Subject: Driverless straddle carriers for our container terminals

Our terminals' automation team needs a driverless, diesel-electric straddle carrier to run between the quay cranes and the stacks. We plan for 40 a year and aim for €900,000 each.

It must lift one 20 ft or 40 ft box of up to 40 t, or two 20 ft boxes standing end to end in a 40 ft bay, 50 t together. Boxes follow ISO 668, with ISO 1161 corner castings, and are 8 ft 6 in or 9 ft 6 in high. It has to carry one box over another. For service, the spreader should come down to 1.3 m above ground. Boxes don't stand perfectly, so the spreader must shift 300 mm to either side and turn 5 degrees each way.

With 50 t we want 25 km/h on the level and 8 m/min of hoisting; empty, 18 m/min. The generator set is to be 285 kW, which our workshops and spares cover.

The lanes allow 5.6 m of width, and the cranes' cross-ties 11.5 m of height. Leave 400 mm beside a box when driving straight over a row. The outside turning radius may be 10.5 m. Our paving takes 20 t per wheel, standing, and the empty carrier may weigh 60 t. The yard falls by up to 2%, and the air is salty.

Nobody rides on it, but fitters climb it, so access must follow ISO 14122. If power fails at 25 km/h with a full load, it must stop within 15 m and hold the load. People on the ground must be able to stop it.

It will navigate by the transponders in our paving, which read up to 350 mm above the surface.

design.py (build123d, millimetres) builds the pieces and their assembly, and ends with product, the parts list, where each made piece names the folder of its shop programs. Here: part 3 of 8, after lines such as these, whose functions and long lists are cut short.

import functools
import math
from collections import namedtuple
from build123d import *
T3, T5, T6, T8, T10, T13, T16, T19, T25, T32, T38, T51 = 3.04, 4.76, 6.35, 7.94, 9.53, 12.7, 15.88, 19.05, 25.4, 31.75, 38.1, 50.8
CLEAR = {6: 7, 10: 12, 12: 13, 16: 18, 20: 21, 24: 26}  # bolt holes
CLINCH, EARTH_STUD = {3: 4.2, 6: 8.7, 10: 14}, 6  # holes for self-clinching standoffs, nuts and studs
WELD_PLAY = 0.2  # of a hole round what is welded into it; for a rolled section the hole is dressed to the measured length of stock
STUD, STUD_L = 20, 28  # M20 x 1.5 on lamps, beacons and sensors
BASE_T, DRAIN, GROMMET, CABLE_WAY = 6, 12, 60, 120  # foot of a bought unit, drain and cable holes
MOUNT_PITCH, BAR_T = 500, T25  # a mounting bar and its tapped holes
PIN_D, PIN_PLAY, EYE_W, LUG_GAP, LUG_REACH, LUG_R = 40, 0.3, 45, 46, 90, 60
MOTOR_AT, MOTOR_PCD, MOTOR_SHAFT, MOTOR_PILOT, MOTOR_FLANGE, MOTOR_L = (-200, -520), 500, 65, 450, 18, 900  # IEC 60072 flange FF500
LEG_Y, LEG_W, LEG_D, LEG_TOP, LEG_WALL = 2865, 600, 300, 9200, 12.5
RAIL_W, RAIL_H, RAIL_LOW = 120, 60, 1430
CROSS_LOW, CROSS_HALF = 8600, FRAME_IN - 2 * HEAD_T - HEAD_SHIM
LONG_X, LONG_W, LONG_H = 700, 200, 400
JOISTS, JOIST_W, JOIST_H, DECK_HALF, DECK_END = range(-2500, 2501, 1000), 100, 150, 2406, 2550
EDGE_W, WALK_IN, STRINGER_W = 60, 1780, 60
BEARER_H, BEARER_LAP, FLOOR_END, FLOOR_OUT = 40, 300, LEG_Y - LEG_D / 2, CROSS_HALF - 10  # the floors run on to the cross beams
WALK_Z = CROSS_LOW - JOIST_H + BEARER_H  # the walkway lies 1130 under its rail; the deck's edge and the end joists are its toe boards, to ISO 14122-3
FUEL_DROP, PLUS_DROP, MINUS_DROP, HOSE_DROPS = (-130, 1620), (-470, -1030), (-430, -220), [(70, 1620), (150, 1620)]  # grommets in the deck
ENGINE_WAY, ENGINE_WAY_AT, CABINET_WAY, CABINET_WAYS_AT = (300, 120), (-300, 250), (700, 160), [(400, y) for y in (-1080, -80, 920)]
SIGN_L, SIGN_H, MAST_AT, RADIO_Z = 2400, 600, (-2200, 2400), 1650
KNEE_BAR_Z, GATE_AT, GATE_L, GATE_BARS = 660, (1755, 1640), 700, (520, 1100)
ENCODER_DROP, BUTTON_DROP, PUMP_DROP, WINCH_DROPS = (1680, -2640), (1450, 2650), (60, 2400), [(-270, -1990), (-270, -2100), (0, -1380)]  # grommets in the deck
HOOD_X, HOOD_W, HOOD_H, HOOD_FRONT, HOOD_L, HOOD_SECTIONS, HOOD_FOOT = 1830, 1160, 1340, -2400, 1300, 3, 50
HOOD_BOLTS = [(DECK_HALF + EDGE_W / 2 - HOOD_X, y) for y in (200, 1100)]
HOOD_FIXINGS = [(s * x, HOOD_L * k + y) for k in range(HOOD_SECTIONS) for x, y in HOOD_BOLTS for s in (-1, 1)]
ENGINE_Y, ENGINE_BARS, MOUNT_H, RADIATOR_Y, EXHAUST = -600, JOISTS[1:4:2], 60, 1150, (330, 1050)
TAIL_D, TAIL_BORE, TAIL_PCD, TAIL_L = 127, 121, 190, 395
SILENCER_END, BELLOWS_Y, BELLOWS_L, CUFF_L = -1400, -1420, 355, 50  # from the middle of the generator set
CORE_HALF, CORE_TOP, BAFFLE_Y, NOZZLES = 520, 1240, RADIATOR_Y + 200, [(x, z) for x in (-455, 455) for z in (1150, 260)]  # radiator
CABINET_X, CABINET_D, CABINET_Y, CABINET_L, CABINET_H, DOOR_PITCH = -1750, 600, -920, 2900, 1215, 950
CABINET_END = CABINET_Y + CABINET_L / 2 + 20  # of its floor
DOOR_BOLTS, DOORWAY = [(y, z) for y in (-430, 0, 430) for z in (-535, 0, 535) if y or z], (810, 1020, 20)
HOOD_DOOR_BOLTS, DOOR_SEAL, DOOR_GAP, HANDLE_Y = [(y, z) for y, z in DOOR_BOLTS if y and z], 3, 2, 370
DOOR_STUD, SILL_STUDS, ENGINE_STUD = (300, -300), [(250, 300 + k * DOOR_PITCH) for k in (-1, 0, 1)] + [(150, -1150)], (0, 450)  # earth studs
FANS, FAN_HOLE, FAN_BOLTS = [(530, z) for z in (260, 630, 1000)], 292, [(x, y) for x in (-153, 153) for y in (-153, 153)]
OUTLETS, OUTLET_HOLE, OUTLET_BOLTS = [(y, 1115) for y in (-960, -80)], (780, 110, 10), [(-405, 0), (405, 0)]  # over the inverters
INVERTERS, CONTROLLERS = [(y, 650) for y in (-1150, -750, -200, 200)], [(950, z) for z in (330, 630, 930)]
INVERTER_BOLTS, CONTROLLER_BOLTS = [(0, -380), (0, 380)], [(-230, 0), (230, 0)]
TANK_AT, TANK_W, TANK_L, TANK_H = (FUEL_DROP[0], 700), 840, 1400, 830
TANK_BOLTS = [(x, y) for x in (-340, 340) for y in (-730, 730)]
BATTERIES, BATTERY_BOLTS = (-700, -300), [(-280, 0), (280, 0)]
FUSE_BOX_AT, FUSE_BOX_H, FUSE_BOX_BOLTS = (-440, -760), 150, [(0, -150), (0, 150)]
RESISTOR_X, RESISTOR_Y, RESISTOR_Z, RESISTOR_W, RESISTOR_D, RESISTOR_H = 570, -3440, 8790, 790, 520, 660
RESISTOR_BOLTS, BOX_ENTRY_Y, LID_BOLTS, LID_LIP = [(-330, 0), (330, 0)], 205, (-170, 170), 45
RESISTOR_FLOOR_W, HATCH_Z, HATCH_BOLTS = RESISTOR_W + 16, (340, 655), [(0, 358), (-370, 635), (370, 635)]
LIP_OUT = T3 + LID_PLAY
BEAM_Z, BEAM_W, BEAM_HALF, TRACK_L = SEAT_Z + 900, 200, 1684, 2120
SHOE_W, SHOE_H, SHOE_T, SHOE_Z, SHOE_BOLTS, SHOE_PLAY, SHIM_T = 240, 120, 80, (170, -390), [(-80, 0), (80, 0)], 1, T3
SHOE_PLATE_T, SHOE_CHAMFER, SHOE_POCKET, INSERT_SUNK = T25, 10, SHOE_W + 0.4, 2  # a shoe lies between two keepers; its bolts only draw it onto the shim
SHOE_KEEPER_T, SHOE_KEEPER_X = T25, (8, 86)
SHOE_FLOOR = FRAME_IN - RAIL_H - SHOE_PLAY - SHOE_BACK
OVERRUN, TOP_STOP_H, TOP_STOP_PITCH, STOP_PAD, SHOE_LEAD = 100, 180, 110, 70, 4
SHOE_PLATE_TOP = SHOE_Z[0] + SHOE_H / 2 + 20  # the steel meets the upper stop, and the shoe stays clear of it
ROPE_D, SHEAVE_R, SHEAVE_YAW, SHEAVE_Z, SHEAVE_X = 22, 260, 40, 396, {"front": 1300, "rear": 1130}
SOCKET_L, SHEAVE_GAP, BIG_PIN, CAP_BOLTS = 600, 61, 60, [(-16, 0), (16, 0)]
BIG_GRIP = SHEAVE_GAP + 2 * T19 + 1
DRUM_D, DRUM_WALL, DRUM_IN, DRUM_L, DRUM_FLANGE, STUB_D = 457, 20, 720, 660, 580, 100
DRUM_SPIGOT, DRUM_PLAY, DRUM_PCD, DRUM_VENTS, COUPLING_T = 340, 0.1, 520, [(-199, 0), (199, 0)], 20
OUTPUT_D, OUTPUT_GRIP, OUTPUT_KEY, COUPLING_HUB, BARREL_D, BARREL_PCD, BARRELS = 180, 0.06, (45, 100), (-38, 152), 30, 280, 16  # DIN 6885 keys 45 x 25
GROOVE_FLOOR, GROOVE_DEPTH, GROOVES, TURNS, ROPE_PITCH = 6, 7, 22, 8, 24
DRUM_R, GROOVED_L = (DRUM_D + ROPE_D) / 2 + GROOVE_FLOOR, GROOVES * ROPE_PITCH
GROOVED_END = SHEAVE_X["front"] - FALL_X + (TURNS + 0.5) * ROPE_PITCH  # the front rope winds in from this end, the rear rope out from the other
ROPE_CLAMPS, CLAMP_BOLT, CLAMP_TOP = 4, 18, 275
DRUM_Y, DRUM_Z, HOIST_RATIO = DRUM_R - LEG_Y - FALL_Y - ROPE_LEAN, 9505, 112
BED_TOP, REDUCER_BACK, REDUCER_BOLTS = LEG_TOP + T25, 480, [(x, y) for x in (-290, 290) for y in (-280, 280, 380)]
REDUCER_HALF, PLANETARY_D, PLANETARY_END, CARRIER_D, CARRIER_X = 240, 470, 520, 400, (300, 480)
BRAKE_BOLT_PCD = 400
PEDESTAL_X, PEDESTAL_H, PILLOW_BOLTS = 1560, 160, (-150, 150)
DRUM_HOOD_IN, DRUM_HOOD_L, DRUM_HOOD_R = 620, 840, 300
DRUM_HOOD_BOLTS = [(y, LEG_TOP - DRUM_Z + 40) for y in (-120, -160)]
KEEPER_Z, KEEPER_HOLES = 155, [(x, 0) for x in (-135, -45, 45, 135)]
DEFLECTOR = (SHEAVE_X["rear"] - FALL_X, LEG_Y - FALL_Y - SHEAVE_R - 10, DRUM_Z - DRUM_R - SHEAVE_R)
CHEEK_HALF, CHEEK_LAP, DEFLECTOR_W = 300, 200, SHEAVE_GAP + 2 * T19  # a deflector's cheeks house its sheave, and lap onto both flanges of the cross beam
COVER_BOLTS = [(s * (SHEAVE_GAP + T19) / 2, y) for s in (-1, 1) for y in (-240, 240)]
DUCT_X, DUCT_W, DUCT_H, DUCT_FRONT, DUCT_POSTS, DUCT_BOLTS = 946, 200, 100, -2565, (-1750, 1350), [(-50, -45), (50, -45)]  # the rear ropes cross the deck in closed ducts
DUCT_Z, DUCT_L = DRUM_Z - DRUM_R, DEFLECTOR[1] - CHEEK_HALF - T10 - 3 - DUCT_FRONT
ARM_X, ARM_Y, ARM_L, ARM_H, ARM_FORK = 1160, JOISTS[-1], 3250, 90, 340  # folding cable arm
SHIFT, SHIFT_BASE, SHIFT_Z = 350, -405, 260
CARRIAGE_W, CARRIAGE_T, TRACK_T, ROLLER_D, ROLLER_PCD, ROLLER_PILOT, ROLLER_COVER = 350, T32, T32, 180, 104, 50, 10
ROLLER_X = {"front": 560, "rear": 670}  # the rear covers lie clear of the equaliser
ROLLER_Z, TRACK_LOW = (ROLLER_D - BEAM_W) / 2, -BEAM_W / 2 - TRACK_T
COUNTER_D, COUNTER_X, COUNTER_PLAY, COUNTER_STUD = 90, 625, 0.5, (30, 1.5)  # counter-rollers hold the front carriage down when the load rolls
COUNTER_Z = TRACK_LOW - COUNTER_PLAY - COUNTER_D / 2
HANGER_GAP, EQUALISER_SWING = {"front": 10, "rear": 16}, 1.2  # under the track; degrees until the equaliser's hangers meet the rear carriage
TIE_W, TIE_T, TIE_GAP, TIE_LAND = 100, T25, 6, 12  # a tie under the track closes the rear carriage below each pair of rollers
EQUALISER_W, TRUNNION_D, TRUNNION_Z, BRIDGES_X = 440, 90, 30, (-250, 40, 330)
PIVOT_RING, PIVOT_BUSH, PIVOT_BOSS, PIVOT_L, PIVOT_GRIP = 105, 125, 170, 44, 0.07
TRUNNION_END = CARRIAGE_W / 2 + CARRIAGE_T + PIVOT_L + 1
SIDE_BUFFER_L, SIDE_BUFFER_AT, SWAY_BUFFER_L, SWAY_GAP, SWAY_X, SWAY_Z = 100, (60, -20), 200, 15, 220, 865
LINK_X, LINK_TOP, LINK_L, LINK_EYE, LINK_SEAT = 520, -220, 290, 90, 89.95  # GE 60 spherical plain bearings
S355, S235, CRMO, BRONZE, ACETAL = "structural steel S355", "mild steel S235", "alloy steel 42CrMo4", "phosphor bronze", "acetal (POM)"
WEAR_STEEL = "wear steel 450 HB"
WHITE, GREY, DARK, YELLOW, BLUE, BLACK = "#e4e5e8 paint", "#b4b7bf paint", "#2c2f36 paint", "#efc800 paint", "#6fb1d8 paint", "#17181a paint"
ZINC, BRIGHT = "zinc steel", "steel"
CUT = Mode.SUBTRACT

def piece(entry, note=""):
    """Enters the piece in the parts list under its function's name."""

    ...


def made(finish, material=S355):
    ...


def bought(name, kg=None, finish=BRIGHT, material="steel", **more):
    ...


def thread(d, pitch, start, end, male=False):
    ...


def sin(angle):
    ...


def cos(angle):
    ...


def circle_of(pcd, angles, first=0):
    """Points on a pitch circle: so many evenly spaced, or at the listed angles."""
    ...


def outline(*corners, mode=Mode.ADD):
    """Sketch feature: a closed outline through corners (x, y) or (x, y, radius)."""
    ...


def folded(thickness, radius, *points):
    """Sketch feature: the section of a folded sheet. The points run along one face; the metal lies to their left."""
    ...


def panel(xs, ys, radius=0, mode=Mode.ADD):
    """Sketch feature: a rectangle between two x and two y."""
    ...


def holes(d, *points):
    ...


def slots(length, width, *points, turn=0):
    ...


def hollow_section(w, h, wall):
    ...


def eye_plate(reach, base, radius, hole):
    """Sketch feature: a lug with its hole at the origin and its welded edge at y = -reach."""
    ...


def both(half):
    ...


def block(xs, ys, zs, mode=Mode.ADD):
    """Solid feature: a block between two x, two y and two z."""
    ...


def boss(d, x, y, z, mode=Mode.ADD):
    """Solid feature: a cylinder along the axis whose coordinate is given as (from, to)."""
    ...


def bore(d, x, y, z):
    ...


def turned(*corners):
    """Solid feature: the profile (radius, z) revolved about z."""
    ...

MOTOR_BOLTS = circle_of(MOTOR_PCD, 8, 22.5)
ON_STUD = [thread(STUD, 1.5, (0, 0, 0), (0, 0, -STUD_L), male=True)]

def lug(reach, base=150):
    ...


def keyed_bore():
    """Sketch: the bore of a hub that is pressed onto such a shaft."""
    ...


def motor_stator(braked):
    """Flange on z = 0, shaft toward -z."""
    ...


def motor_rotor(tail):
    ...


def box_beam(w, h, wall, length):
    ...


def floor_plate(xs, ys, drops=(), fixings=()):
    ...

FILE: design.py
@made(GREY, S235)
def make_service_floor():  # under the hood's doors
    return floor_plate((LONG_X + LONG_W / 2 + 10, HOOD_X - HOOD_W / 2 - HOOD_FOOT - 5), (JOISTS[0] + 20, JOISTS[-2] - 20))


@made(GREY, S235)
def make_ladder_landing():
    return floor_plate((LONG_X + LONG_W / 2 + 10, WALK_IN), (JOISTS[-2] + 32, FLOOR_END), [BUTTON_DROP])


@made(GREY, S235)
def make_aisle_floor():  # behind the cabinet
    return floor_plate((CABINET_X + CABINET_D + 22, -LONG_X - LONG_W / 2 - 10), (JOISTS[0] + 20, CABINET_END))


@made(GREY, S235)
def make_rear_floor():
    return floor_plate((-WALK_IN + 2, -LONG_X - LONG_W / 2 - 10), (CABINET_END, FLOOR_END))


@made(GREY, S235)
def make_winch_floor():
    return floor_plate(both(LONG_X - LONG_W / 2 - 20), (-FLOOR_END, JOISTS[1] + 550), [PLUS_DROP, *WINCH_DROPS])


@made(GREY, S235)
def make_drum_floor():
    return floor_plate((LONG_X + LONG_W / 2 + 10, FLOOR_OUT), (-FLOOR_END, JOISTS[0] + 10), [ENCODER_DROP])


GATE = "self-closing weld-on ladder gate with spring hinge and two-channel safety switch, 24 V"


@bought(GATE, 7, YELLOW)
def make_gate_post():
    low, high = GATE_BARS
    with BuildPart() as post:
        block((10, 20), (-20, 50), (0, high + 30))
        block((-50, 20), (-20, -10), (0, high + 30))
        for z in (low - 30.2, high + 15.2):
            block((-16, 20), (-20, 16), (z, z + 15))
        bore(12.2, 0, 0, (low - 40, high + 40))
        block((-45, -5), (-50, -20), (high - 90, high))  # switch
    return post.part

@bought(GATE, 4, YELLOW)
def make_gate_leaf():
    low, high = GATE_BARS
    with BuildPart() as leaf:
        with BuildSketch(Plane.YZ):
            outline((0, low - 15), (GATE_L, low - 15, 90), (GATE_L, high + 15, 90), (0, high + 15))
            outline((0, low + 15), (GATE_L - 30, low + 15, 60), (GATE_L - 30, high - 15, 60), (0, high - 15), mode=CUT)
        extrude(amount=10, both=True)
        boss(19, 0, 0, (low - 15, high + 15))
        boss(12, 0, 0, (low - 30, high + 30))
    return leaf.part


@bought("emergency stop button in a housing, 40 mm head, twist release, 2 NC, IP69K, M20 stud", 0.4, "yellow plastic", "PA6", threads=ON_STUD)
def make_deck_stop_button():
    with BuildPart() as button:
        with BuildSketch():
            RectangleRounded(80, 80, 8)
        extrude(amount=60)
        turned((0, -STUD_L), (STUD / 2, -STUD_L), (STUD / 2, 75), (20, 75), (20, 94, 9), (0, 94))
    return button.part


@made(GREY, S235)
def make_engine_floor():
    with BuildPart() as plate:
        with BuildSketch():
            panel(both(HOOD_W / 2 + HOOD_FOOT), (-30, HOOD_L * HOOD_SECTIONS + 30))
            holes(CLINCH[10], *HOOD_FIXINGS)
            holes(EARTH_STUD, ENGINE_STUD)
            slots(*ENGINE_WAY, ENGINE_WAY_AT)
        extrude(amount=T5)
    return plate.part


def hood_panel(doorway):
    half = HOOD_W / 2
    with BuildPart() as sheet:
        with BuildSketch(Plane.XZ):
            folded(T3, 4, (0, HOOD_H - T3), (half - T3, HOOD_H - T3), (half - T3, 0), (half + HOOD_FOOT, 0))
        extrude(amount=-HOOD_L)
        for x, y in HOOD_BOLTS:
            bore(CLEAR[10], x, y, (0, T3))
        if doorway:
            with BuildSketch(Plane.YZ.offset(half)):
                with Locations((HOOD_L / 2, HOOD_H / 2)):
                    RectangleRounded(*DOORWAY)
                    with Locations(*HOOD_DOOR_BOLTS):
                        Circle(CLINCH[6] / 2)
            extrude(amount=-T3, mode=CUT)
    return sheet.part


@made(GREY, S235)
def make_hood_panel():
    return hood_panel(False)


@made(GREY, S235)
def make_hood_service_panel():
    return hood_panel(True)


@made(WHITE, S235)
def make_hood_end():
    with BuildPart() as end:
        with BuildSketch(Plane.XZ):
            panel(both(HOOD_W / 2), (0, HOOD_H))
            holes(150, EXHAUST)
            holes(CLINCH[6], *[(EXHAUST[0] + x, EXHAUST[1] + z) for x, z in circle_of(TAIL_PCD, 4, 45)])
            for z in range(90, HOOD_H - 40, 80):
                slots(480, 45, *[(x, z) for x in both(280) if x < 0 or abs(z - EXHAUST[1]) > 110])
        extrude(amount=T3)
    return end.part


@made(WHITE, S235)
def make_hood_grille():  # the radiator's outlet
    with BuildPart() as grille:
        with BuildSketch(Plane.XZ):
            panel(both(HOOD_W / 2), (0, HOOD_H))
            slots(520, 60, *[(x, z) for x in both(275) for z in range(90, HOOD_H - 40, 70)])
        extrude(amount=-T3)
    return grille.part


@made(GREY, S235)
def make_radiator_baffle():  # keeps the hot air from the fan's inlet
    half = HOOD_W / 2 - T3
    with BuildPart() as baffle:
        with BuildSketch(Plane.XZ):
            outline((-half, 8), (half, 8), (half, HOOD_H - T3, 5), (-half, HOOD_H - T3, 5))
            panel(both(CORE_HALF + 5), (0, BAR_T + CORE_TOP + 5), mode=CUT)
        extrude(amount=T3)
    return baffle.part


GENSET_MOUNTS = [(x, y - ENGINE_Y) for x in both(MOUNT_PITCH / 2) for y in ENGINE_BARS]
GENSET_LIFT = BAR_T + MOUNT_H


@bought("variable-speed diesel generator set, 10.8 l, 285 kW, with air filter, silencer and engine controller", 2350, DARK, "cast iron")
def make_generator_set():
    x, z = EXHAUST[0], EXHAUST[1] - GENSET_LIFT
    with BuildPart() as genset:
        with BuildSketch():
            Rectangle(620, 2300)
            holes(CLEAR[16], *GENSET_MOUNTS)
        extrude(amount=16)
        block(both(180), (-1100, 1100), (16, 260))  # sump and feet
        boss(640, 0, (-1150, -350), 420)  # generator
        boss(720, 0, (-350, -200), 420)  # SAE 1 flywheel housing
        block(both(210), (-200, 1100), (260, 850))
        block(both(160), (-170, 1070), (850, 1060))  # cylinder head
        for k in range(6):
            boss(90, (150, 300), -50 + 200 * k, 780)
        boss(110, 300, (-300, 1000), 780)  # exhaust manifold
        boss(240, x, (-480, -280), 820)  # turbocharger
        boss(360, x, (SILENCER_END, -400), z)  # silencer
        boss(TAIL_D, x, (BELLOWS_Y - CUFF_L, SILENCER_END), z)  # its outlet
        bore(TAIL_BORE, x, (BELLOWS_Y - CUFF_L, SILENCER_END + 100), z)
        boss(330, -310, (-900, -150), 900)  # air filter
        block((-400, -150), (-1100, -800), (480, 700))  # terminal box
        boss(200, 0, (1100, 1220), 420)
    return genset.part


@bought("engine mount 100 x 60, M16", 1.6, "black rubber", "steel and rubber", threads=[thread(16, 2, (0, 0, 0), (0, 0, -18), male=True), thread(16, 2, (0, 0, MOUNT_H), (0, 0, MOUNT_H - 22))])
def make_engine_mount():
    with BuildPart() as mount:
        turned((0, -18), (8, -18), (8, 0), (50, 0), (50, 6), (44, 30), (50, 54), (50, MOUNT_H), (8, MOUNT_H), (8, MOUNT_H - 22), (0, MOUNT_H - 22))
    return mount.part


@bought("radiator and charge air cooler with header tank, pressure cap and electric fan, 460 V 7 kW", 240, BLACK, "aluminium")
def make_radiator():
    with BuildPart() as radiator:
        with BuildSketch():
            Rectangle(620, 110)
            holes(CLEAR[16], *[(x, 0) for x in both(MOUNT_PITCH / 2)])
        extrude(amount=16)
        block(both(180), both(55), (16, 200))
        block(both(CORE_HALF), (50, 230), (16, CORE_TOP))
        block(both(CORE_HALF), (190, 200), (3 - BAR_T, 16))  # air seal
        block((-330, 130), (-110, 50), (1175, 1290))  # header tank
        boss(60, (-360, -330), -30, 1250)
        for x, z in NOZZLES:
            boss(76, x, (20, 50), z)
        boss(860, 0, (-130, 50), 720)
        bore(820, 0, (-130, 20), 720)
        boss(240, 0, (-260, 20), 720)
    return radiator.part


@bought("gas-tight exhaust bellows 127 x 355, 15 mm of travel each way across and along, with a band clamp on each cuff", 2.6, "stainless steel", "stainless steel")
def make_exhaust_bellows():  # lets the generator set move on its mounts
    r, waves = TAIL_D / 2, 10
    pitch = (BELLOWS_L - 2 * CUFF_L - 10) / waves
    inside = [(r, 0), *[(r + 14 * (k % 2), CUFF_L + 5 + pitch * k / 2) for k in range(2 * waves + 1)], (r, BELLOWS_L)]
    with BuildPart() as bellows:
        turned(*inside, *[(x + 1.5, z) for x, z in inside[::-1]])
        for z in (CUFF_L / 2, BELLOWS_L - CUFF_L / 2):
            turned((r + 1, z - 16), (r + 3, z - 16), (r + 3, z + 16), (r + 1, z + 16))
            block((-r - 22, -r - 1), both(14), (z - 12, z + 12))  # the band's lugs and screw
    return bellows.part


@made("stainless steel", "stainless steel 304")
def make_tail_pipe():
    with BuildPart() as pipe:
        with BuildSketch():
            Circle(TAIL_D / 2)
            holes(TAIL_BORE)
        extrude(amount=TAIL_L)
    return pipe.part


@made("stainless steel", "stainless steel 304")
def make_tail_pipe_flange():
    with BuildPart() as flange:
        with BuildSketch():
            Circle(110)
            holes(TAIL_D)
            holes(CLEAR[6], *circle_of(TAIL_PCD, 4, 45))
        extrude(amount=T3)
    return flange.part


@made(GREY, S235)
def make_cabinet_floor():
    with BuildPart() as plate:
        with BuildSketch():
            panel((-20, CABINET_D + 20), (JOISTS[0] + 20 - CABINET_Y, CABINET_END - CABINET_Y))
            slots(*CABINET_WAY, *CABINET_WAYS_AT, turn=90)
            holes(EARTH_STUD, *SILL_STUDS)
        extrude(amount=T5)
    return plate.part


CABINET_FIXINGS = [(y + u, z + v) for places, bolts in ((INVERTERS, INVERTER_BOLTS), (CONTROLLERS, CONTROLLER_BOLTS)) for y, z in places for u, v in bolts]


@made(GREY, S235)
def make_cabinet_shell():
    with BuildPart() as shell:
        with BuildSketch(Plane.XZ):
            folded(T5, 6, (-40, CABINET_H), (CABINET_D, CABINET_H), (CABINET_D, 0))
        extrude(amount=CABINET_L / 2 + 10, both=True)
        for y, z in CABINET_FIXINGS:
            bore(CLINCH[10], (CABINET_D, CABINET_D + T5), y, z)
        with BuildSketch(Plane.YZ.offset(CABINET_D)):
            for places, opening, bolts in ((FANS, (FAN_HOLE, FAN_HOLE, 30), FAN_BOLTS), (OUTLETS, OUTLET_HOLE, OUTLET_BOLTS)):
                with Locations(*places):
                    RectangleRounded(*opening)
                    with Locations(*bolts):
                        Circle(CLINCH[6] / 2)
        extrude(amount=T5, mode=CUT)
    return shell.part


@made(WHITE, S235)
def make_cabinet_end():
    with BuildPart() as end:
        with BuildSketch(Plane.XZ):
            outline((T5, 0), (CABINET_D, 0), (CABINET_D, CABINET_H, 7), (T5, CABINET_H))
        extrude(amount=T3 / 2, both=True)
    return end.part


@made(GREY, S235)
def make_cabinet_front():
    with BuildPart() as front:
        with BuildSketch(Plane.YZ):
            Rectangle(CABINET_L, CABINET_H)
            with GridLocations(DOOR_PITCH, 0, 3, 1):
                RectangleRounded(*DOORWAY, mode=CUT)
                holes(CLINCH[6], *DOOR_BOLTS)
        extrude(amount=T5)
    return front.part


@made("#8f95b0 paint", S235)
def make_cabinet_door():
    with BuildPart() as door:
        with BuildSketch(Plane.YZ):
            RectangleRounded(DOOR_PITCH - 40, 1110, 12)
            holes(CLINCH[6], *DOOR_BOLTS)
            holes(EARTH_STUD, DOOR_STUD)
        extrude(amount=-T3)
    return door.part


@made("#8f95b0 paint", S235)
def make_hood_door():  # the engine's air inlet
    with BuildPart() as door:
        with BuildSketch(Plane.YZ):
            RectangleRounded(DOOR_PITCH - 40, 1110, 12)
            holes(CLEAR[6], *HOOD_DOOR_BOLTS)
            slots(320, 30, *[(y, z) for y in both(175) for z in range(-450, 451, 50)])
        extrude(amount=-T3)
    return door.part


@bought("self-adhesive closed-cell EPDM foam strip 18 x 3", 0.04, "black rubber", "foam EPDM")
def make_cabinet_gasket():  # squeezed by a third
    w, h, r = DOORWAY
    with BuildPart() as gasket:
        with BuildSketch(Plane.YZ):
            RectangleRounded(w + 36, h + 36, r + 18)
            RectangleRounded(w, h, r, mode=CUT)
        extrude(amount=DOOR_SEAL)
    return gasket.part


@bought("steel spacer 6.5 x 12 x 2, self-clinching in an 8.7 mm hole", 0.0018, ZINC)
def make_door_spacer():  # sets the gasket's squeeze
    with BuildPart() as spacer:
        turned((3.25, -2.5), (CLINCH[6] / 2, -2.5), (CLINCH[6] / 2, 0), (6, 0), (6, DOOR_GAP), (3.25, DOOR_GAP))
    return spacer.part


@bought("weld-on steel bow handle 300 x 50", 0.35, DARK)
def make_door_handle():
    with BuildPart() as handle:
        with BuildLine(Plane.XZ):
            FilletPolyline((-150, 0), (-150, 44), (150, 44), (150, 0), radius=20)
        with BuildSketch():
            with Locations((-150, 0)):
                Circle(6)
        sweep()
    return handle.part


def wall_unit(width, height, depth, bolts):
    """A housed unit on a back plate; z points out of the wall, y up."""
    with BuildPart() as unit:
        with BuildSketch():
            Rectangle(max(width, 2 * bolts[1][0] + 40), max(height, 2 * bolts[1][1] + 40))
            holes(CLEAR[10], *bolts)
        extrude(amount=BASE_T)
        with BuildSketch():
            RectangleRounded(width, height, 10)
        extrude(amount=depth)
        block(both(width / 4), (0, height / 4), (depth - 3, depth), CUT)
    return unit.part


@bought("motor inverter 700 V DC, 160 kW, 400 A peak, with safe torque off and brake output", 70, "dark grey plastic", "aluminium")
def make_inverter():
    return wall_unit(330, 700, 380, INVERTER_BOLTS)


@bought("rectifier 300 kW with main contactor, fuses, brake chopper, 60 kW auxiliary inverter and 24 V charger", 95, "dark grey plastic", "aluminium")
def make_rectifier():
    return wall_unit(330, 700, 420, INVERTER_BOLTS)


@bought("vehicle PLC, 24 V, CAN and Ethernet", 4, "grey plastic", "aluminium")
def make_vehicle_controller():
    return wall_unit(400, 180, 110, CONTROLLER_BOLTS)


@bought("two-channel safety controller with fused 24 V outputs", 3, "yellow plastic", "aluminium")
def make_safety_controller():
    return wall_unit(400, 160, 260, CONTROLLER_BOLTS)


@bought("navigation computer with inertial unit, 24 V 60 W", 6, "black plastic", "aluminium")
def make_navigation_computer():
    return wall_unit(400, 200, 140, CONTROLLER_BOLTS)


@bought("filter fan 1000 m3/h with rain louvre and thermostat, 24 V 150 W, for a 292 mm cut-out", 4.5, "grey plastic", "ASA")
def make_cabinet_fan():  # it blows inward, so that the cabinet stands under filtered air
    with BuildPart() as fan:
        with BuildSketch():
            RectangleRounded(330, 330, 10)
            holes(CLEAR[6], *FAN_BOLTS)
        extrude(amount=5)
        with BuildSketch(Plane.XY.offset(-130)):
            RectangleRounded(FAN_HOLE - 4, FAN_HOLE - 4, 40)
        extrude(amount=165)
        bore(260, 0, 0, (-130, 20))
        boss(110, 0, 0, (-110, 20))
        for y in range(-100, 101, 20):
            block(both(115), (y - 5, y + 5), (20, 35), CUT)
    return fan.part


@bought("outlet filter with rain louvre, IP55, for a 780 x 110 cut-out", 1.6, "grey plastic", "ASA")
def make_outlet_filter():
    w, h, r = OUTLET_HOLE
    with BuildPart() as outlet:
        with BuildSketch():
            RectangleRounded(w + 56, h + 30, r)
            holes(CLEAR[6], *OUTLET_BOLTS)
        extrude(amount=5)
        with BuildSketch(Plane.XY.offset(-20)):
            RectangleRounded(w - 4, h - 4, r)
        extrude(amount=55)
        for y in range(-40, 41, 20):
            block(both(w / 2 - 15), (y - 8, y + 8), (-20, 35), CUT)
    return outlet.part


@made(GREY, S235)
def make_mast():
    with BuildPart() as mast:
        with BuildSketch():
            hollow_section(60, 60, 5)
        extrude(amount=CROSS_LOW - WALK_Z + RADIO_Z + 100)
        bore(DRAIN, both(30), 0, DRAIN)
    return mast.part


@made(GREY, S235)
def make_radio_pad():
    with BuildPart() as pad:
        with BuildSketch():
            Circle(25)
            holes(STUD)
        extrude(amount=STUD_L + 2)
    return pad.part


@piece({"folder": "radio_pad", "material": S235, "finish": WHITE})
def make_button_pad():
    return make_radio_pad()


@bought("outdoor data radio with panel aerial, 24 V, Ethernet, M20 stud", 2.5, "dark grey plastic", "ASA", threads=ON_STUD)
def make_data_radio():
    with BuildPart() as radio:
        with BuildSketch():
            RectangleRounded(170, 190, 25)
        extrude(amount=110)
        boss(STUD, 0, 0, (-STUD_L, 0))
    return radio.part


@made(GREY, S235)
def make_tank_base():
    with BuildPart() as base:
        with BuildSketch():
            RectangleRounded(TANK_W + 30, TANK_L + 110, 10)
            holes(CLEAR[10], *TANK_BOLTS)
        extrude(amount=T5)
    return base.part


@made(GREY, S235)
def make_tank_shell():
    half = TANK_W / 2
    with BuildPart() as shell:
        with BuildSketch(Plane.XZ):
            folded(T5, 6, (half, 0), (half, TANK_H), (-half, TANK_H), (-half, 0))
        extrude(amount=TANK_L / 2 - T5, both=True)
        bore(40, 0, 0, (TANK_H - T5, TANK_H))
    return shell.part


@made(GREY, S235)
def make_tank_neck():  # ISO 9974 port M36 x 1.5
    with BuildPart() as neck:
        with BuildSketch():
            Circle(48)
            holes(36)
        extrude(amount=T19)
    return neck.part


@made(GREY, S235)
def make_tank_end():
    with BuildPart() as end:
        with BuildSketch(Plane.XZ):
            outline((-TANK_W / 2 - 6, 0), (TANK_W / 2 + 6, 0), (TANK_W / 2 + 6, TANK_H + 6, 16), (-TANK_W / 2 - 6, TANK_H + 6, 16))
        extrude(amount=T5 / 2, both=True)
    return end.part


@bought("fuel tank head with filling coupler, breather, pick-up and level sender, M36 x 1.5", 1.5, "black plastic", "aluminium", threads=[thread(36, 1.5, (0, 0, 0), (0, 0, -18), male=True)])
def make_tank_head():
    with BuildPart() as head:
        turned((0, 40 - TANK_H), (8, 40 - TANK_H), (8, -18), (18, -18), (18, 0), (45, 0), (45, 70, 8), (0, 70))
    return head.part


@bought("lead-acid starter battery 12 V 225 Ah in a hold-down tray", 62, "black plastic", "PP")
def make_starter_battery():
    with BuildPart() as battery:
        with BuildSketch():
            Rectangle(600, 280)
            holes(CLEAR[10], *BATTERY_BOLTS)
        extrude(amount=BASE_T)
        block(both(255), both(137), (BASE_T, 225))
        for y in both(80):
            boss(18, -210, y, (225, 245))
    return battery.part


@bought("battery master switch and fuse box, IP66, 24 V: 500 A starter fuse, 125 A supply fuse", 3, "dark grey plastic", "aluminium")
def make_battery_fuse_box():
    return wall_unit(200, 250, FUSE_BOX_H, FUSE_BOX_BOLTS)


@made(WHITE)
def make_resistor_bracket():
    """An arm beside the box's floor, and a strut from its tip up to the cross beam."""
    reach, tip = -RESISTOR_Y - LEG_Y - LEG_D / 2, -RESISTOR_D / 2
    with BuildPart() as bracket:
        with BuildSketch(Plane.YZ):
            outline((tip, -45), (reach, -45), (reach, 340), (reach - 40, 340), (tip + 60, 15), (tip, 15))
            outline((tip + 170, 15, 10), (reach - 50, 15, 20), (reach - 50, 275, 20), mode=CUT)
        extrude(amount=T10 / 2, both=True)
    return bracket.part


@made(DARK, S235)
def make_resistor_box_floor():
    with BuildPart() as floor:
        with BuildSketch():
            Rectangle(RESISTOR_FLOOR_W, RESISTOR_D + 20)
            holes(CLINCH[10], *RESISTOR_BOLTS)
            holes(EARTH_STUD, (0, -BOX_ENTRY_Y))
            holes(GROMMET, (0, BOX_ENTRY_Y))
            slots(290, 56, *[(x, 0) for x in range(-245, 246, 70)], turn=90)  # air outlet
        extrude(amount=T5)
    return floor.part


@made("#cfd1d6 paint", S235)
def make_resistor_box_shell():
    x, y = RESISTOR_W / 2, RESISTOR_D / 2
    with BuildPart() as shell:
        with BuildSketch():
            folded(T3, 4, (-x, y), (-x, -y), (x, -y), (x, y))
        extrude(amount=RESISTOR_H)
        for at in LID_BOLTS:
            bore(CLINCH[6], both(x), at, RESISTOR_H - 20)
        block(both(x - 55), (-y, 0), (HATCH_Z[0] + 40, HATCH_Z[1] - 40), CUT)
        for u, z in HATCH_BOLTS:
            bore(CLINCH[6], u, (-y, 0), z)
    return shell.part


@made("#cfd1d6 paint", S235)
def make_resistor_box_hatch():
    with BuildPart() as hatch:
        with BuildSketch(Plane.XZ):
            panel(both(RESISTOR_W / 2 - 8), HATCH_Z, 5)
            holes(CLEAR[6], *HATCH_BOLTS)
        extrude(amount=T3)
    return hatch.part


@bought("knurled knob 40 with a stainless M6 x 12 stud and locking patch", 0.03, "white plastic", "PA6", threads=[thread(6, 1, (0, 0, 0), (0, 0, -12), male=True)])
def make_hatch_knob():
    with BuildPart() as knob:
        turned((0, -12), (3, -12), (3, 0), (9, 0), (9, 12), (20, 12, 2), (20, 26, 4), (0, 26))
    return knob.part


@made(GREY, S235)
def make_resistor_box_back():
    with BuildPart() as back:
        with BuildSketch(Plane.XZ):
            panel(both(RESISTOR_W / 2), (0, RESISTOR_H))
            slots(340, 10, *[(x, z) for x in both(185) for z in range(160, 621, 20)])  # air inlet
        extrude(amount=-T3)
    return back.part


@made("#55585f paint", S235)
def make_resistor_box_lid():
    x, z = RESISTOR_W / 2 + LIP_OUT, T3 + 4
    with BuildPart() as lid:
        with BuildSketch(Plane.XZ):
            folded(T3, 4, (x, z - LID_LIP), (x, z), (-x, z), (-x, z - LID_LIP))
        extrude(amount=RESISTOR_D / 2 + 30, both=True)
        for at in LID_BOLTS:
            bore(CLEAR[6], both(x), at, -20)
        bore(EARTH_STUD, 0, -BOX_ENTRY_Y, (0, z))
    return lid.part


@bought("forced-air steel grid braking resistor 4 ohm, 60 kW, in a duct with a 24 V fan of 2500 m3/h and a thermal switch", 85, "stainless steel", "stainless steel")
def make_braking_resistor():  # the fan on top blows down through the grids and the box's floor
    with BuildPart() as bank:
        with BuildSketch():
            Rectangle(700, 320)
            holes(CLEAR[10], *RESISTOR_BOLTS)
        extrude(amount=BASE_T)
        block(both(292), both(160), (0, 440))
        for x in range(-245, 246, 70):
            block((x - 28, x + 28), both(150), (0, 380), CUT)
        block(both(282), both(150), (380, 430), CUT)
        boss(315, 0, 0, (440, 540))
        bore(300, 0, 0, (430, 540))
        block(both(153), both(10), (510, 530))
        boss(120, 0, 0, (450, 540))
    return bank.part


# ---------------------------------------------------------------- Winch, from the drum's axis


@made(WHITE)
def make_winch_bed():
    with BuildPart() as bed:
        with BuildSketch():
            panel(both(350), (-320, 420), 20)
            holes(24, *REDUCER_BOLTS)
        extrude(amount=T25)
    return bed.part


@made(WHITE)
def make_winch_bed_rib():
    with BuildPart() as rib:
        with BuildSketch(Plane.YZ):
            outline((0, 0), (0, -565), (40, -565), (295, -40), (295, 0))
        extrude(amount=T19 / 2, both=True)
    return rib.part


HOIST_GEAR = f"hoist reducer {HOIST_RATIO}:1: bevel-helical stage 22.4:1 between two planetary stages 5:1 of 50000 N m each, with keyed 180 mm shaft ends"
DRUM_BOLTS = circle_of(DRUM_PCD, 12, 15)


@bought(HOIST_GEAR, 850, BLUE, "cast iron", threads=[thread(16, 2, (x, REDUCER_BACK, z), (x, REDUCER_BACK - 25, z)) for x, z in MOTOR_BOLTS])
def make_hoist_reducer_case():
    low = BED_TOP - DRUM_Z
    with BuildPart() as case:
        with BuildSketch(Plane.YZ):
            outline((-250, low), (REDUCER_BACK, low), (REDUCER_BACK, 250, 30), (-250, 250, 200))
        extrude(amount=REDUCER_HALF, both=True)
        block(both(330), (-310, 410), (low, low + 26))
        boss(PLANETARY_D, both(PLANETARY_END), 0, 0)
        boss(290, both(PLANETARY_END + 40), 0, 0)
        with BuildSketch(Plane.YZ):
            with PolarLocations(PLANETARY_D / 2, 12, 15):
                Rectangle(24, 16)
        extrude(amount=PLANETARY_END, both=True)  # ribs
        for x in (*both(CARRIER_X[0] + 40), *both(CARRIER_X[1])):  # the ring gears' flanges
            boss(PLANETARY_D + 30, (x - 15, x + 15), 0, 0)
        boss(MOTOR_PCD + 50, 0, (REDUCER_BACK - 35, REDUCER_BACK), 0)
        bore(OUTPUT_D + 0.4, both(DRUM_IN), 0, 0)
        for s in (-1, 1):
            bore(CARRIER_D + 4, (s * (CARRIER_X[0] - 0.2), s * (CARRIER_X[1] + 0.2)), 0, 0)
        bore(111, 0, (0, REDUCER_BACK), 0)
        bore(MOTOR_PILOT + 0.4, 0, (REDUCER_BACK - 6, REDUCER_BACK), 0)
        for x, y in REDUCER_BOLTS:
            bore(CLEAR[24], x, y, (low, low + 26))
        for x, z in MOTOR_BOLTS:
            bore(16, x, (REDUCER_BACK - 25, REDUCER_BACK), z)
    return case.part


@bought(HOIST_GEAR, 430)
def make_hoist_reducer_output():  # the two planet carriers, which turn as one
    (width, top), (near, end) = OUTPUT_KEY, (DRUM_IN - T32 + z for z in COUPLING_HUB)
    with BuildPart() as shaft:
        boss(OUTPUT_D, both(end), 0, 0)
        for s in (-1, 1):
            boss(CARRIER_D, (s * CARRIER_X[0], s * CARRIER_X[1]), 0, 0)
            block((s * (near + 5), s * (end - 5)), both(top), both(width / 2))
    return shaft.part


@bought(HOIST_GEAR, 15)
def make_hoist_reducer_input():
    with BuildPart() as pinion:
        boss(110, 0, (OUTPUT_D / 2 + 0.2, REDUCER_BACK - 10), 0)
        extrude(Plane.XZ.offset(-REDUCER_BACK) * keyed_bore(), 112, mode=CUT)
    return pinion.part


COUPLING = "barrel coupling for a rope drum, 60000 N m, 115 kN radial, 1.5 degrees of tilt and 4 mm of float, for a keyed 180 mm shaft"


@bought(COUPLING, 50, DARK)
def make_coupling_hub():  # with the pillow block it carries the drum on two points
    width, top = OUTPUT_KEY
    with BuildPart() as hub:
        boss(BARREL_PCD - 10, 0, 0, COUPLING_HUB)
        for x, y in circle_of(BARREL_PCD, BARRELS):
            boss(BARREL_D, x, y, (10, 70))
        bore(OUTPUT_D - OUTPUT_GRIP, 0, 0, COUPLING_HUB)
        block(both(width / 2 + 0.02), both(top + 0.4), COUPLING_HUB, CUT)
    return hub.part


@bought(COUPLING, 52, DARK)
def make_coupling_sleeve():
    lip, inner, spigot, flange = BARREL_PCD / 2 - 2, BARREL_PCD / 2 + 5, DRUM_SPIGOT / 2, DRUM_FLANGE / 2 - 5
    with BuildPart() as sleeve:
        turned((lip, -32), (spigot, -32), (spigot, -COUPLING_T), (flange, -COUPLING_T), (flange, 0), (spigot, 0), (spigot, 107), (spigot - 3, 110), (lip, 110), (lip, 100), (inner, 100), (inner, -COUPLING_T), (lip, -COUPLING_T))
        for x, y in circle_of(BARREL_PCD, BARRELS):
            bore(BARREL_D + 0.2, x, y, (6, 74))
        for x, y in DRUM_BOLTS:
            bore(CLEAR[24], x, y, (-COUPLING_T, 0))
    return sleeve.part


HOIST_MOTOR = "inverter-duty induction motor 132 kW, 850 N m, 1480 to 3000 rpm, 460 V, flange FF500, with encoder, fan and overspeed switch"


@bought(HOIST_MOTOR, 440, BLUE, "cast iron", threads=[thread(16, 2, (x, y, MOTOR_L), (x, y, MOTOR_L - 26)) for x, y in circle_of(BRAKE_BOLT_PCD, 4, 45)])
def make_hoist_motor_stator():
    return motor_stator(True)


@bought(HOIST_MOTOR, 230)
def make_hoist_motor_rotor():
    return motor_rotor(70)


HOIST_BRAKE = "spring-applied disc brake 2400 N m, 24 V 230 W"


@bought(HOIST_BRAKE, 100, BLACK)
def make_hoist_brake_body():
    with BuildPart() as body:
        turned((56, 0), (220, 0), (220, 16), (178, 16), (178, 150, 10), (0, 150), (0, 75), (56, 75), (56, 50.3), (169, 50.3), (169, 19.7), (56, 19.7))
        for x, y in circle_of(BRAKE_BOLT_PCD, 4, 45):
            bore(CLEAR[16], x, y, (0, 16))
    return body.part


@bought(HOIST_BRAKE, 14)
def make_hoist_brake_disc():
    with BuildPart() as disc:
        boss(336, 0, 0, (20, 50))
        boss(108, 0, 0, (5, 70))
        extrude(keyed_bore(), 70, mode=CUT)
    return disc.part


@made(BLACK)
def make_drum_barrel():
    with BuildPart() as barrel:
        with BuildSketch():
            Circle(DRUM_D / 2)
            holes(DRUM_D - 2 * DRUM_WALL)
        extrude(amount=DRUM_L)
        for z in (GROOVED_END - GROOVED_L - CLAMP_BOLT, GROOVED_END + CLAMP_BOLT):  # for the rope clamps
            bore(16, both(DRUM_D), 0, z - DRUM_IN)
            bore(16, 0, both(DRUM_D), z - DRUM_IN)
    return barrel.part


def rope_section(d, mode=Mode.ADD):  # eight strands
    RegularPolygon(d / 2, 8, major_radius=False, rotation=22.5, mode=mode)


@bought("split weld-on grooved drum sleeve, 457 bore, 22 parallel grooves at 24 for 22 mm rope", 52, BLACK)
def make_grooved_sleeve():
    with BuildPart() as sleeve:
        with BuildSketch(Plane.XZ) as section:
            panel((DRUM_D / 2 + 0.1, DRUM_D / 2 + GROOVE_FLOOR + GROOVE_DEPTH), (0, GROOVED_L))
            with Locations(*[(DRUM_R, ROPE_PITCH * (k + 0.5)) for k in range(GROOVES)]):
                rope_section(ROPE_D + 0.6, CUT)
        revolve(section.sketch, Axis.Z)
    return sleeve.part


@bought("drum rope clamp for 22 mm rope, for an M16 bolt", 0.9, ZINC)
def make_rope_clamp():  # from the drum's axis at the sleeve's end
    crest = DRUM_D / 2 + GROOVE_FLOOR + GROOVE_DEPTH
    with BuildPart() as clamp:
        with BuildSketch(Plane.XZ):
            outline((DRUM_D / 2, -52), (CLAMP_TOP, -52, 8), (CLAMP_TOP, ROPE_PITCH, 8), (crest + 8, ROPE_PITCH), (crest + 8, -36, 4), (DRUM_D / 2, -40))
            with Locations((DRUM_R, ROPE_PITCH / 2)):
                rope_section(ROPE_D, CUT)
        extrude(amount=25, both=True)
        bore(CLEAR[16], (0, CLAMP_TOP), 0, -CLAMP_BOLT)
    return clamp.part


@made(DARK)
def make_drum_drive_flange():
    with BuildPart() as flange:
        with BuildSketch():
            Circle(DRUM_FLANGE / 2)
            holes(DRUM_SPIGOT + DRUM_PLAY)
            holes(24, *DRUM_BOLTS)
            holes(8, *DRUM_VENTS)
        extrude(amount=-T32)
    return flange.part


@made(DARK)
def make_drum_end_flange():  # it holds the overhung journal
    with BuildPart() as flange:
        with BuildSketch():
            Circle(DRUM_FLANGE / 2)
            holes(130 + WELD_PLAY)
        extrude(amount=T51)
    return flange.part


@made(BRIGHT)
def make_drum_journal():
    r, shoulder, end = STUB_D / 2 + 0.012, PEDESTAL_X - DRUM_IN - DRUM_L - 30, PEDESTAL_X - DRUM_IN - DRUM_L + 34
    with BuildPart() as journal:
        turned((0, -15), (64, -15), (65, -14), (65, shoulder - 30), (58, shoulder), (r, shoulder, 2), (r, end - 2), (r - 1, end), (0, end))
    return journal.part


PILLOW = "pillow block with spherical roller bearing 23220, 100 mm bore, absolute multiturn encoder in its end cover"
PILLOW_H = DRUM_Z - LEG_TOP - PEDESTAL_H


@bought(PILLOW, 30, DARK, "cast iron")
def make_drum_bearing_housing():
    with BuildPart() as housing:
        block(both(55), both(190), (-PILLOW_H, 32 - PILLOW_H))
        block(both(50), both(95), (-PILLOW_H, 0))
        boss(230, both(60), 0, 0)
        boss(80, (60, 130), 0, 0)
        bore(134, (-60, 40), 0, 0)
        bore(150.2, both(30.1), 0, 0)
        for y in PILLOW_BOLTS:
            bore(CLEAR[24], 0, y, (-PILLOW_H, 0))
    return housing.part


@bought(PILLOW, 4)
def make_drum_bearing_ring():
    with BuildPart() as ring:
        turned((STUB_D / 2, -30, 3), (75, -30), (75, 30), (STUB_D / 2, 30, 3))
    return ring.part


@made(WHITE)
def make_drum_pedestal():
    with BuildPart() as pedestal:
        with BuildSketch():
            Rectangle(100, PEDESTAL_H)
        extrude(amount=200, both=True)
        for z in PILLOW_BOLTS:
            bore(24, 0, (PEDESTAL_H / 2 - 42, PEDESTAL_H), z)
    return pedestal.part


@bought("steel wire rope 22 mm, 8 x 36 compacted, 430 kN: the turns on the drum", 26, "blackened steel")
def make_rope_winding():
    turns = [(DRUM_R, ROPE_PITCH * (k + 0.5)) for k in range(TURNS)]
    with BuildPart() as winding:
        with BuildSketch(Plane.XZ) as section:
            with Locations(*turns):
                rope_section(ROPE_D)
            panel((DRUM_R - 2, DRUM_R + 2), (turns[0][1], turns[-1][1]))
        revolve(section.sketch, Axis.Z)
    return winding.part


def drum_hood_line():
    r = DRUM_HOOD_R
    return [(-r, 130), (-r, 200), (-200, r), (200, r), (r, 200), (r, -150)]


@made("#3a3f4a paint", S235)
def make_drum_hood():
    with BuildPart() as hood:
        with BuildSketch(Plane.YZ):
            folded(T3, 4, *drum_hood_line())
        extrude(amount=DRUM_HOOD_L)
        for x, _ in KEEPER_HOLES:
            bore(CLEAR[10], DRUM_HOOD_L / 2 + x, (-DRUM_HOOD_R - T3, 0), KEEPER_Z)
    return hood.part


@made("black plastic", ACETAL)
def make_rope_keeper():  # holds slack turns in their grooves
    with BuildPart() as bar:
        block(both(220), both(20), (0, 70))
        for x, y in KEEPER_HOLES:
            bore(14, x, y, (0, 22))
    return bar.part


@made("#3a3f4a paint", S235)
def make_drum_hood_end():
    low = LEG_TOP - DRUM_Z
    with BuildPart() as end:
        with BuildSketch(Plane.YZ):
            outline((-190, low), (-DRUM_HOOD_R, -150), *[(y, z, 5) for y, z in drum_hood_line()[1:]], (160, low), (100, low), (100, 100, 99), (-100, 100, 99), (-100, low))
            holes(CLEAR[10], *DRUM_HOOD_BOLTS)
        extrude(amount=T10)
    return end.part


@made(WHITE)
def make_drum_hood_lug():
    low = LEG_TOP - DRUM_Z
    with BuildPart() as plate:
        with BuildSketch(Plane.YZ):
            outline((-178, low), (0, low), (0, low + 15), (-100, low + 60, 15), (-178, low + 60, 15))
            holes(10, *DRUM_HOOD_BOLTS)
        extrude(amount=T13)
    return plate.part


SHEAVE = "rope sheave 550 for 22 mm rope, hardened groove, with sealed double-row roller bearing, 60 mm bore"


@bought(SHEAVE, 48, "#3a3f4a paint")
def make_sheave():
    root, rim_r = SHEAVE_R - ROPE_D / 2 - 1, SHEAVE_R + 15
    side = [(55.1, 26), (90, 26), (100, 10), (225, 10), (240, 26), (rim_r, 26), (rim_r, 20), (root, 11, 10)]
    with BuildPart() as sheave:
        turned(*side, *[(p[0], -p[1], *p[2:]) for p in side[::-1]])
    return sheave.part


@bought(SHEAVE, 3)
def make_sheave_bearing():
    with BuildPart() as ring:
        turned((BIG_PIN / 2, -30), (62, -30), (62, -26.1), (55, -26.1), (55, 26.1), (62, 26.1), (62, 30), (BIG_PIN / 2, 30))
    return ring.part


@made(DARK)
def make_sheave_cheek():
    with BuildPart() as cheek:
        with BuildSketch():
            eye_plate(SHEAVE_Z - BEAM_W / 2 - T16, 200, 120, BIG_PIN + 0.2)
        extrude(amount=T19 / 2, both=True)
    return cheek.part

@made(WHITE)
def make_deflector_cheek():
    wall, (low, top), half = LEG_Y - LEG_D / 2 - DEFLECTOR[1], (z - DEFLECTOR[2] for z in (CROSS_LOW - WELD_PLAY, LEG_TOP)), CHEEK_HALF
    tip = wall + CHEEK_LAP
    with BuildPart() as cheek:
        with BuildSketch(Plane.YZ):
            outline((-half, -half), (wall - 155, -half, 60), (wall - 95, low - 90, 60), (wall, low - 90, 100), (tip, low - 15), (tip, low), (wall, low, 31), (wall, top, 31), (tip, top), (tip, top + 15), (wall, half), (-half, half))
            holes(BIG_PIN + 0.2)
        extrude(amount=T19 / 2, both=True)
        for _, y in COVER_BOLTS[:2]:
            bore(6, 0, y, (half - 16, half))
    return cheek.part


@made(WHITE, S235)
def make_deflector_nose():  # shuts the sheave's housing and the end of the rope's duct
    side = [(DEFLECTOR_W / 2 + 10, -CHEEK_HALF, 5), (DEFLECTOR_W / 2 + 10, SHEAVE_R - DUCT_H, 40), (DUCT_W / 2 + 20, SHEAVE_R - DUCT_H / 2, 10), (DUCT_W / 2 + 20, SHEAVE_R + DUCT_H / 2, 10)]
    with BuildPart() as nose:
        with BuildSketch(Plane.XZ):
            outline(*side, *[(-x, z, r) for x, z, r in side[::-1]])
            slots(90, 56, (0, SHEAVE_R - 15), turn=90)
        extrude(amount=T10)
    return nose.part


@made(WHITE, S235)
def make_deflector_cover():
    with BuildPart() as cover:
        with BuildSketch():
            RectangleRounded(DEFLECTOR_W + 10, 2 * CHEEK_HALF - 24, 5)
            holes(CLEAR[6], *COVER_BOLTS)
        extrude(amount=T5)
    return cover.part


@made(GREY, S235)
def make_rope_duct():  # a slack rope lies on its floor
    return box_beam(DUCT_W, DUCT_H, 4, DUCT_L)


@made(GREY, S235)
def make_duct_lug():
    with BuildPart() as plate:
        with BuildSketch(Plane.XZ):
            outline((-80, 0), (-80, -70, 15), (80, -70, 15), (80, 0))
            holes(10, *DUCT_BOLTS)
        extrude(amount=-T13)
    return plate.part


@made(DARK, S235)
def make_duct_bracket():
    wall, top = LONG_X + LONG_W / 2 - DUCT_X, CROSS_LOW + LONG_H - DUCT_Z + DUCT_H / 2
    with BuildPart() as bracket:
        with BuildSketch(Plane.XZ):
            outline((wall, top - 40), (wall, top - 240), (wall + 30, top - 240), (80, -80, 40), (80, -15, 15), (-80, -15, 15), (wall + 35, top - 40, 15))
            holes(CLEAR[10], *DUCT_BOLTS)
        extrude(amount=T10)
    return bracket.part


@made(DARK)
def make_sheave_base():
    with BuildPart() as base:
        with BuildSketch():
            RectangleRounded(230, 140, 15)
        extrude(amount=T16)
    return base.part


@made(ZINC, CRMO)
def make_load_pin():
    r, half = BIG_PIN / 2 - 0.05, BIG_GRIP / 2
    with BuildPart() as pin:
        turned((0, -half), (r - 1, -half), (r, 1 - half), (r, half - 1), (r - 1, half), (0, half))
        for x, y in CAP_BOLTS:
            bore(10, x, y, (half - 20, half))
            bore(10, x, y, (-half, 20 - half))
    return pin.part


@made(DARK)
def make_pin_keeper():
    with BuildPart() as keeper:
        with BuildSketch():
            Circle(53)
            holes(CLEAR[10], *CAP_BOLTS)
        extrude(amount=T6)
    return keeper.part


@made(WHITE)
def make_rope_anchor_plate():
    with BuildPart() as plate:
        with BuildSketch():
            panel(both(85), (-280, 60), 20)
        extrude(amount=-T38)
    return plate.part


@bought("rope end for 22 mm rope, 430 kN: eye for a 40 mm pin, load cell with slack-rope switch, M36 turnbuckle of 150 travel with lock nuts, and wedge socket", 16, BLACK)
def make_rope_socket():
    """It hangs from a pin along y."""
    with BuildPart() as socket:
        turned((0, -68), (36, -68), (36, -135), (18, -135), (18, -165), (30, -165), (30, -365), (18, -365), (18, -395), (48, -410), (24, -SOCKET_L), (0, -SOCKET_L))
        boss(100, 0, both(EYE_W / 2), 0)
        block(both(28), both(EYE_W / 2), (-70, 0))
        bore(PIN_D, 0, both(EYE_W), 0)
    return socket.part


# ---------------------------------------------------------------- Folding cable arm


@made(BLACK)
def make_upper_cable_arm():
    with BuildPart() as arm:
        with BuildSketch(Plane.YZ.offset(-ARM_H / 2)):
            hollow_section(ARM_H, EYE_W, 4)
        extrude(amount=ARM_L - ARM_FORK + ARM_H / 2)
        bore(PIN_D, 0, 0, both(EYE_W))
    return arm.part


@made(BLACK)
def make_lower_cable_arm():
    with BuildPart() as arm:
        with BuildSketch(Plane.YZ.offset(-ARM_H / 2)):
            hollow_section(ARM_H, EYE_W - 1, 4)
        extrude(amount=ARM_L + ARM_H)
        for x in (0, ARM_L):
            bore(PIN_D, x, 0, both(EYE_W))
    return arm.part


@made(BLACK)
def make_elbow_plate():
    return lug(ARM_FORK + 200, 60)


@made(DARK)
def make_arm_lug():
    return lug(LEG_Y - BEAM_W / 2 - ARM_Y, 130)


# ---------------------------------------------------------------- Hoist beams and carriages


@made(DARK)
def make_hoist_beam():
    return box_beam(BEAM_W, BEAM_W, 16, 2 * BEAM_HALF)


@made(DARK, WEAR_STEEL)
def make_roller_track():
    with BuildPart() as track:
        with BuildSketch():
            RectangleRounded(TRACK_L, CARRIAGE_W - 2, 20)
        extrude(amount=-TRACK_T)
    return track.part


@made(DARK)
def make_shoe_plate():
    with BuildPart() as plate:
        with BuildSketch(Plane.YZ):
            panel(both(SHOE_POCKET / 2), (SHOE_Z[1] - SHOE_H / 2, SHOE_PLATE_TOP), 10)
            holes(CLEAR[16], *[(y, z) for z in SHOE_Z for y, _ in SHOE_BOLTS])
        extrude(amount=SHOE_PLATE_T)
    return plate.part


@made(DARK)
def make_shoe_keeper():  # takes the shoes' fore-and-aft force; welded on both sides to the shoe plate's edge
    with BuildPart() as keeper:
        with BuildSketch(Plane.XZ):
            panel(SHOE_KEEPER_X, (SHOE_Z[1] - SHOE_H / 2, SHOE_PLATE_TOP), 10)
        extrude(amount=SHOE_KEEPER_T / 2, both=True)
    return keeper.part


@made(DARK)
def make_beam_knee():
    with BuildPart() as knee:
        with BuildSketch(Plane.XZ):
            outline((0, 0), (-330, 0), (-330, -20), (-130, -110, 200), (-30, -340), (0, -340))
        extrude(amount=T19 / 2, both=True)
    return knee.part


SHOE_SECTION = [(s * x, z) for s in (1, -1) for x, z in ((SHOE_W / 2 - SHOE_CHAMFER, 0), (SHOE_W / 2, SHOE_CHAMFER), (SHOE_W / 2, SHOE_T))[::s]]  # its chamfers clear the keepers' welds


@made("black plastic", ACETAL)
def make_guide_shoe():  # acetal
    half = RAIL_W / 2 + SHOE_PLAY
    with BuildPart() as shoe:
        with BuildSketch(Plane.XZ):
            outline(*SHOE_SECTION)
        extrude(amount=SHOE_H / 2, both=True)
        block(both(half), both(SHOE_H), (SHOE_FLOOR, SHOE_T), CUT)
        for turn in (0, 180):  # lead-ins
            with BuildSketch(Plane.XZ.rotated((0, 0, turn)).offset(SHOE_H / 2)):
                panel(both(half + SHOE_LEAD), (SHOE_FLOOR - SHOE_LEAD, 2 * SHOE_T), SHOE_LEAD + 1)
            extrude(amount=-SHOE_LEAD - 0.5, taper=45, mode=CUT)
        for x, y in SHOE_BOLTS:
            bore(20, x, y, (0, 30))
    return shoe.part


@made(ZINC, S235)
def make_shoe_shim():  # its gauge is chosen at erection to set the shoe's play
    with BuildPart() as shim:
        with BuildSketch():
            RectangleRounded(SHOE_W - 2 * SHOE_CHAMFER, SHOE_H, 10)
            holes(17, *SHOE_BOLTS)
        extrude(amount=-SHIM_T)
    return shim.part


def insert_threads(inside, pitch, outside, length):
    return [thread(inside, pitch, (0, 0, 0), (0, 0, length)), thread(outside, 1.5, (0, 0, 0), (0, 0, length), male=True)]


def thread_insert(inside, outside, length):
    with BuildPart() as insert:
        boss(outside, 0, 0, (0, length))
        bore(inside, 0, 0, (0, length))
    return insert.part


@bought("steel thread insert M16, M20 x 1.5 outside, 22 long", 0.02, ZINC, threads=insert_threads(16, 2, 20, 22))
def make_shoe_insert():
    return thread_insert(16, 20, 22)


@made(DARK)
def make_shift_lug():
    return lug(SHIFT_Z - BEAM_W / 2)


LINK_EAR = [(LINK_X - 80, -105, 20), (LINK_X - 65, LINK_TOP - 85, 15), (LINK_X + 70, LINK_TOP - 85, 15)]
STOP_FACE = [(x, TRUNNION_Z + (x * sin(EQUALISER_SWING) + TRACK_LOW - HANGER_GAP["rear"] - TRUNNION_Z) / cos(EQUALISER_SWING), 10) for x in (LINK_X - 65, LINK_X + 70)]


def carriage_plate(roller_x, top, foot, hole, places):
    """foot: the corners under one end, from the middle outward."""
    horn = SHIFT_BASE - LUG_REACH - CARRIAGE_T - 8
    end = [*foot, (foot[-1][0], 85, 60)]
    with BuildPart() as plate:
        with BuildSketch(Plane.XZ):
            outline(*end, (LINK_X, top, 60), (horn + 240, top, 60), (horn + 170, SHIFT_Z + 90, 40), (horn, SHIFT_Z + 90, 20), (horn, 190, 40), *[(-x, z, r) for x, z, r in end[::-1]])
            with Locations(*[(x, ROLLER_Z) for x in both(roller_x)]):
                holes(ROLLER_PILOT)
                holes(CLEAR[16], *circle_of(ROLLER_PCD, 4, 45))
            holes(hole, *places)
        extrude(amount=CARRIAGE_T / 2, both=True)
    return plate.part


@made("#3a3f4a paint")
def make_front_carriage_plate():
    return carriage_plate(ROLLER_X["front"], 140, [*LINK_EAR, (COUNTER_X + 55, COUNTER_Z - 45, 60)], COUNTER_STUD[0], [(x, COUNTER_Z) for x in both(COUNTER_X)])


@made("#3a3f4a paint")
def make_rear_carriage_plate():
    roller_x, low = ROLLER_X["rear"], TRACK_LOW - TIE_GAP - TIE_T - TIE_LAND
    foot = [(LINK_X - 130, -105, 60), *STOP_FACE, (roller_x - TIE_W / 2 - TIE_LAND, low, 10), (roller_x + ROLLER_D / 2, low, 30)]
    return carriage_plate(roller_x, 190, foot, TRUNNION_D + WELD_PLAY, [(0, TRUNNION_Z)])


@made("#3a3f4a paint")
def make_equaliser_plate():  # rocks so that all four links stay loaded while the spreader slews
    ear = LINK_EAR + [(LINK_X + 70, 20, 60)]
    with BuildPart() as plate:
        with BuildSketch(Plane.XZ):
            outline(*ear, (0, 270, 300), *[(-x, z, r) for x, z, r in ear[::-1]])
            holes(PIVOT_BOSS + WELD_PLAY, (0, TRUNNION_Z))
        extrude(amount=T19 / 2, both=True)
    return plate.part


@made(BRIGHT)
def make_equaliser_trunnion():
    r, root = TRUNNION_D / 2 + 0.012, CARRIAGE_W / 2 - TRUNNION_END
    with BuildPart() as trunnion:
        turned((0, root), (r - 6, root), (r, root + 6), (r, -2), (r - 1, 0), (0, 0))
        for x, y in CAP_BOLTS:
            bore(10, x, y, (-20, 0))
    return trunnion.part


@made("#3a3f4a paint")
def make_equaliser_boss():
    inner, outer, half = (PIVOT_BUSH - PIVOT_GRIP) / 2, PIVOT_BOSS / 2, PIVOT_L / 2
    with BuildPart() as ring:
        turned((inner + 1, -half), (outer - 1, -half), (outer, 1 - half), (outer, half - 1), (outer - 1, half), (inner + 1, half), (inner, half - 1), (inner, 1 - half))
    return ring.part


PIVOT = "sealed maintenance-free plain bearing 90 x 125 x 45, PTFE fabric on a hard-chromed inner ring, 690 kN"


@bought(PIVOT, 1.2)
def make_pivot_bush():
    with BuildPart() as bush:
        boss(PIVOT_BUSH, 0, 0, both(PIVOT_L / 2))
        bore(PIVOT_RING + 0.15, 0, 0, both(PIVOT_L))
    return bush.part


@bought(PIVOT, 0.8)
def make_pivot_ring():
    with BuildPart() as ring:
        boss(PIVOT_RING, 0, 0, (-PIVOT_L - 1, 0))
        bore(TRUNNION_D, 0, 0, (-PIVOT_L - 1, 0))
    return ring.part


@made(DARK)
def make_carriage_bridge():
    with BuildPart() as bridge:
        with BuildSketch():
            Rectangle(160, CARRIAGE_W)
        extrude(amount=CARRIAGE_T)
    return bridge.part


@made(DARK)
def make_carriage_tie():  # holds the rear carriage's plates apart, as the hangers do the front one's
    with BuildPart() as tie:
        with BuildSketch():
            Rectangle(TIE_W, CARRIAGE_W)
        extrude(amount=-TIE_T)
    return tie.part


def link_hanger(width, under_track):
    with BuildPart() as hanger:
        with BuildSketch(Plane.YZ):
            panel(both(width / 2), (-80, TRACK_LOW - under_track - LINK_TOP))
            holes(BIG_PIN + 0.2)
            holes(STUD, *[(y, SIDE_BUFFER_AT[1]) for y in both(width / 2 - SIDE_BUFFER_AT[0])])
        extrude(amount=T19 / 2, both=True)
    return hanger.part


@made(DARK)
def make_carriage_hanger():
    return link_hanger(CARRIAGE_W, HANGER_GAP["front"])


@made(DARK)
def make_equaliser_hanger():
    return link_hanger(EQUALISER_W, HANGER_GAP["rear"])


@made(DARK)
def make_hanger_spacer():  # shares a side buffer's push between two hangers
    with BuildPart() as spacer:
        with BuildSketch(Plane.XZ):
            panel(both(SHEAVE_GAP / 2), (-40, 60))
        extrude(amount=T19 / 2, both=True)
    return spacer.part


BUFFER_STUD = [thread(STUD, 1.5, (0, 0, 0), (0, 0, -18), male=True)]


def rubber_buffer(d, length):
    with BuildPart() as body:
        turned((0, -18), (STUD / 2, -18), (STUD / 2, 0), (d / 2, 0), (d / 2, length - 12), (d / 2 - 12, length), (0, length))
    return body.part


@bought("polyurethane rubber buffer 110 x 100, 90 Shore A, 2.5 kN/mm, M20 x 1.5 stud with locking patch", 1.5, "black rubber", "rubber PU", threads=BUFFER_STUD)
def make_side_buffer():
    return rubber_buffer(110, SIDE_BUFFER_L)


@bought("high-damping polyurethane rubber buffer 125 x 200, 0.4 kN/mm, 100 stroke, M20 x 1.5 stud with locking patch", 2.6, "black rubber", "rubber PU", threads=BUFFER_STUD)
def make_sway_buffer():
    return rubber_buffer(125, SWAY_BUFFER_L)


ROLLER = "flanged track roller 180 x 50, full complement, 270 kN"
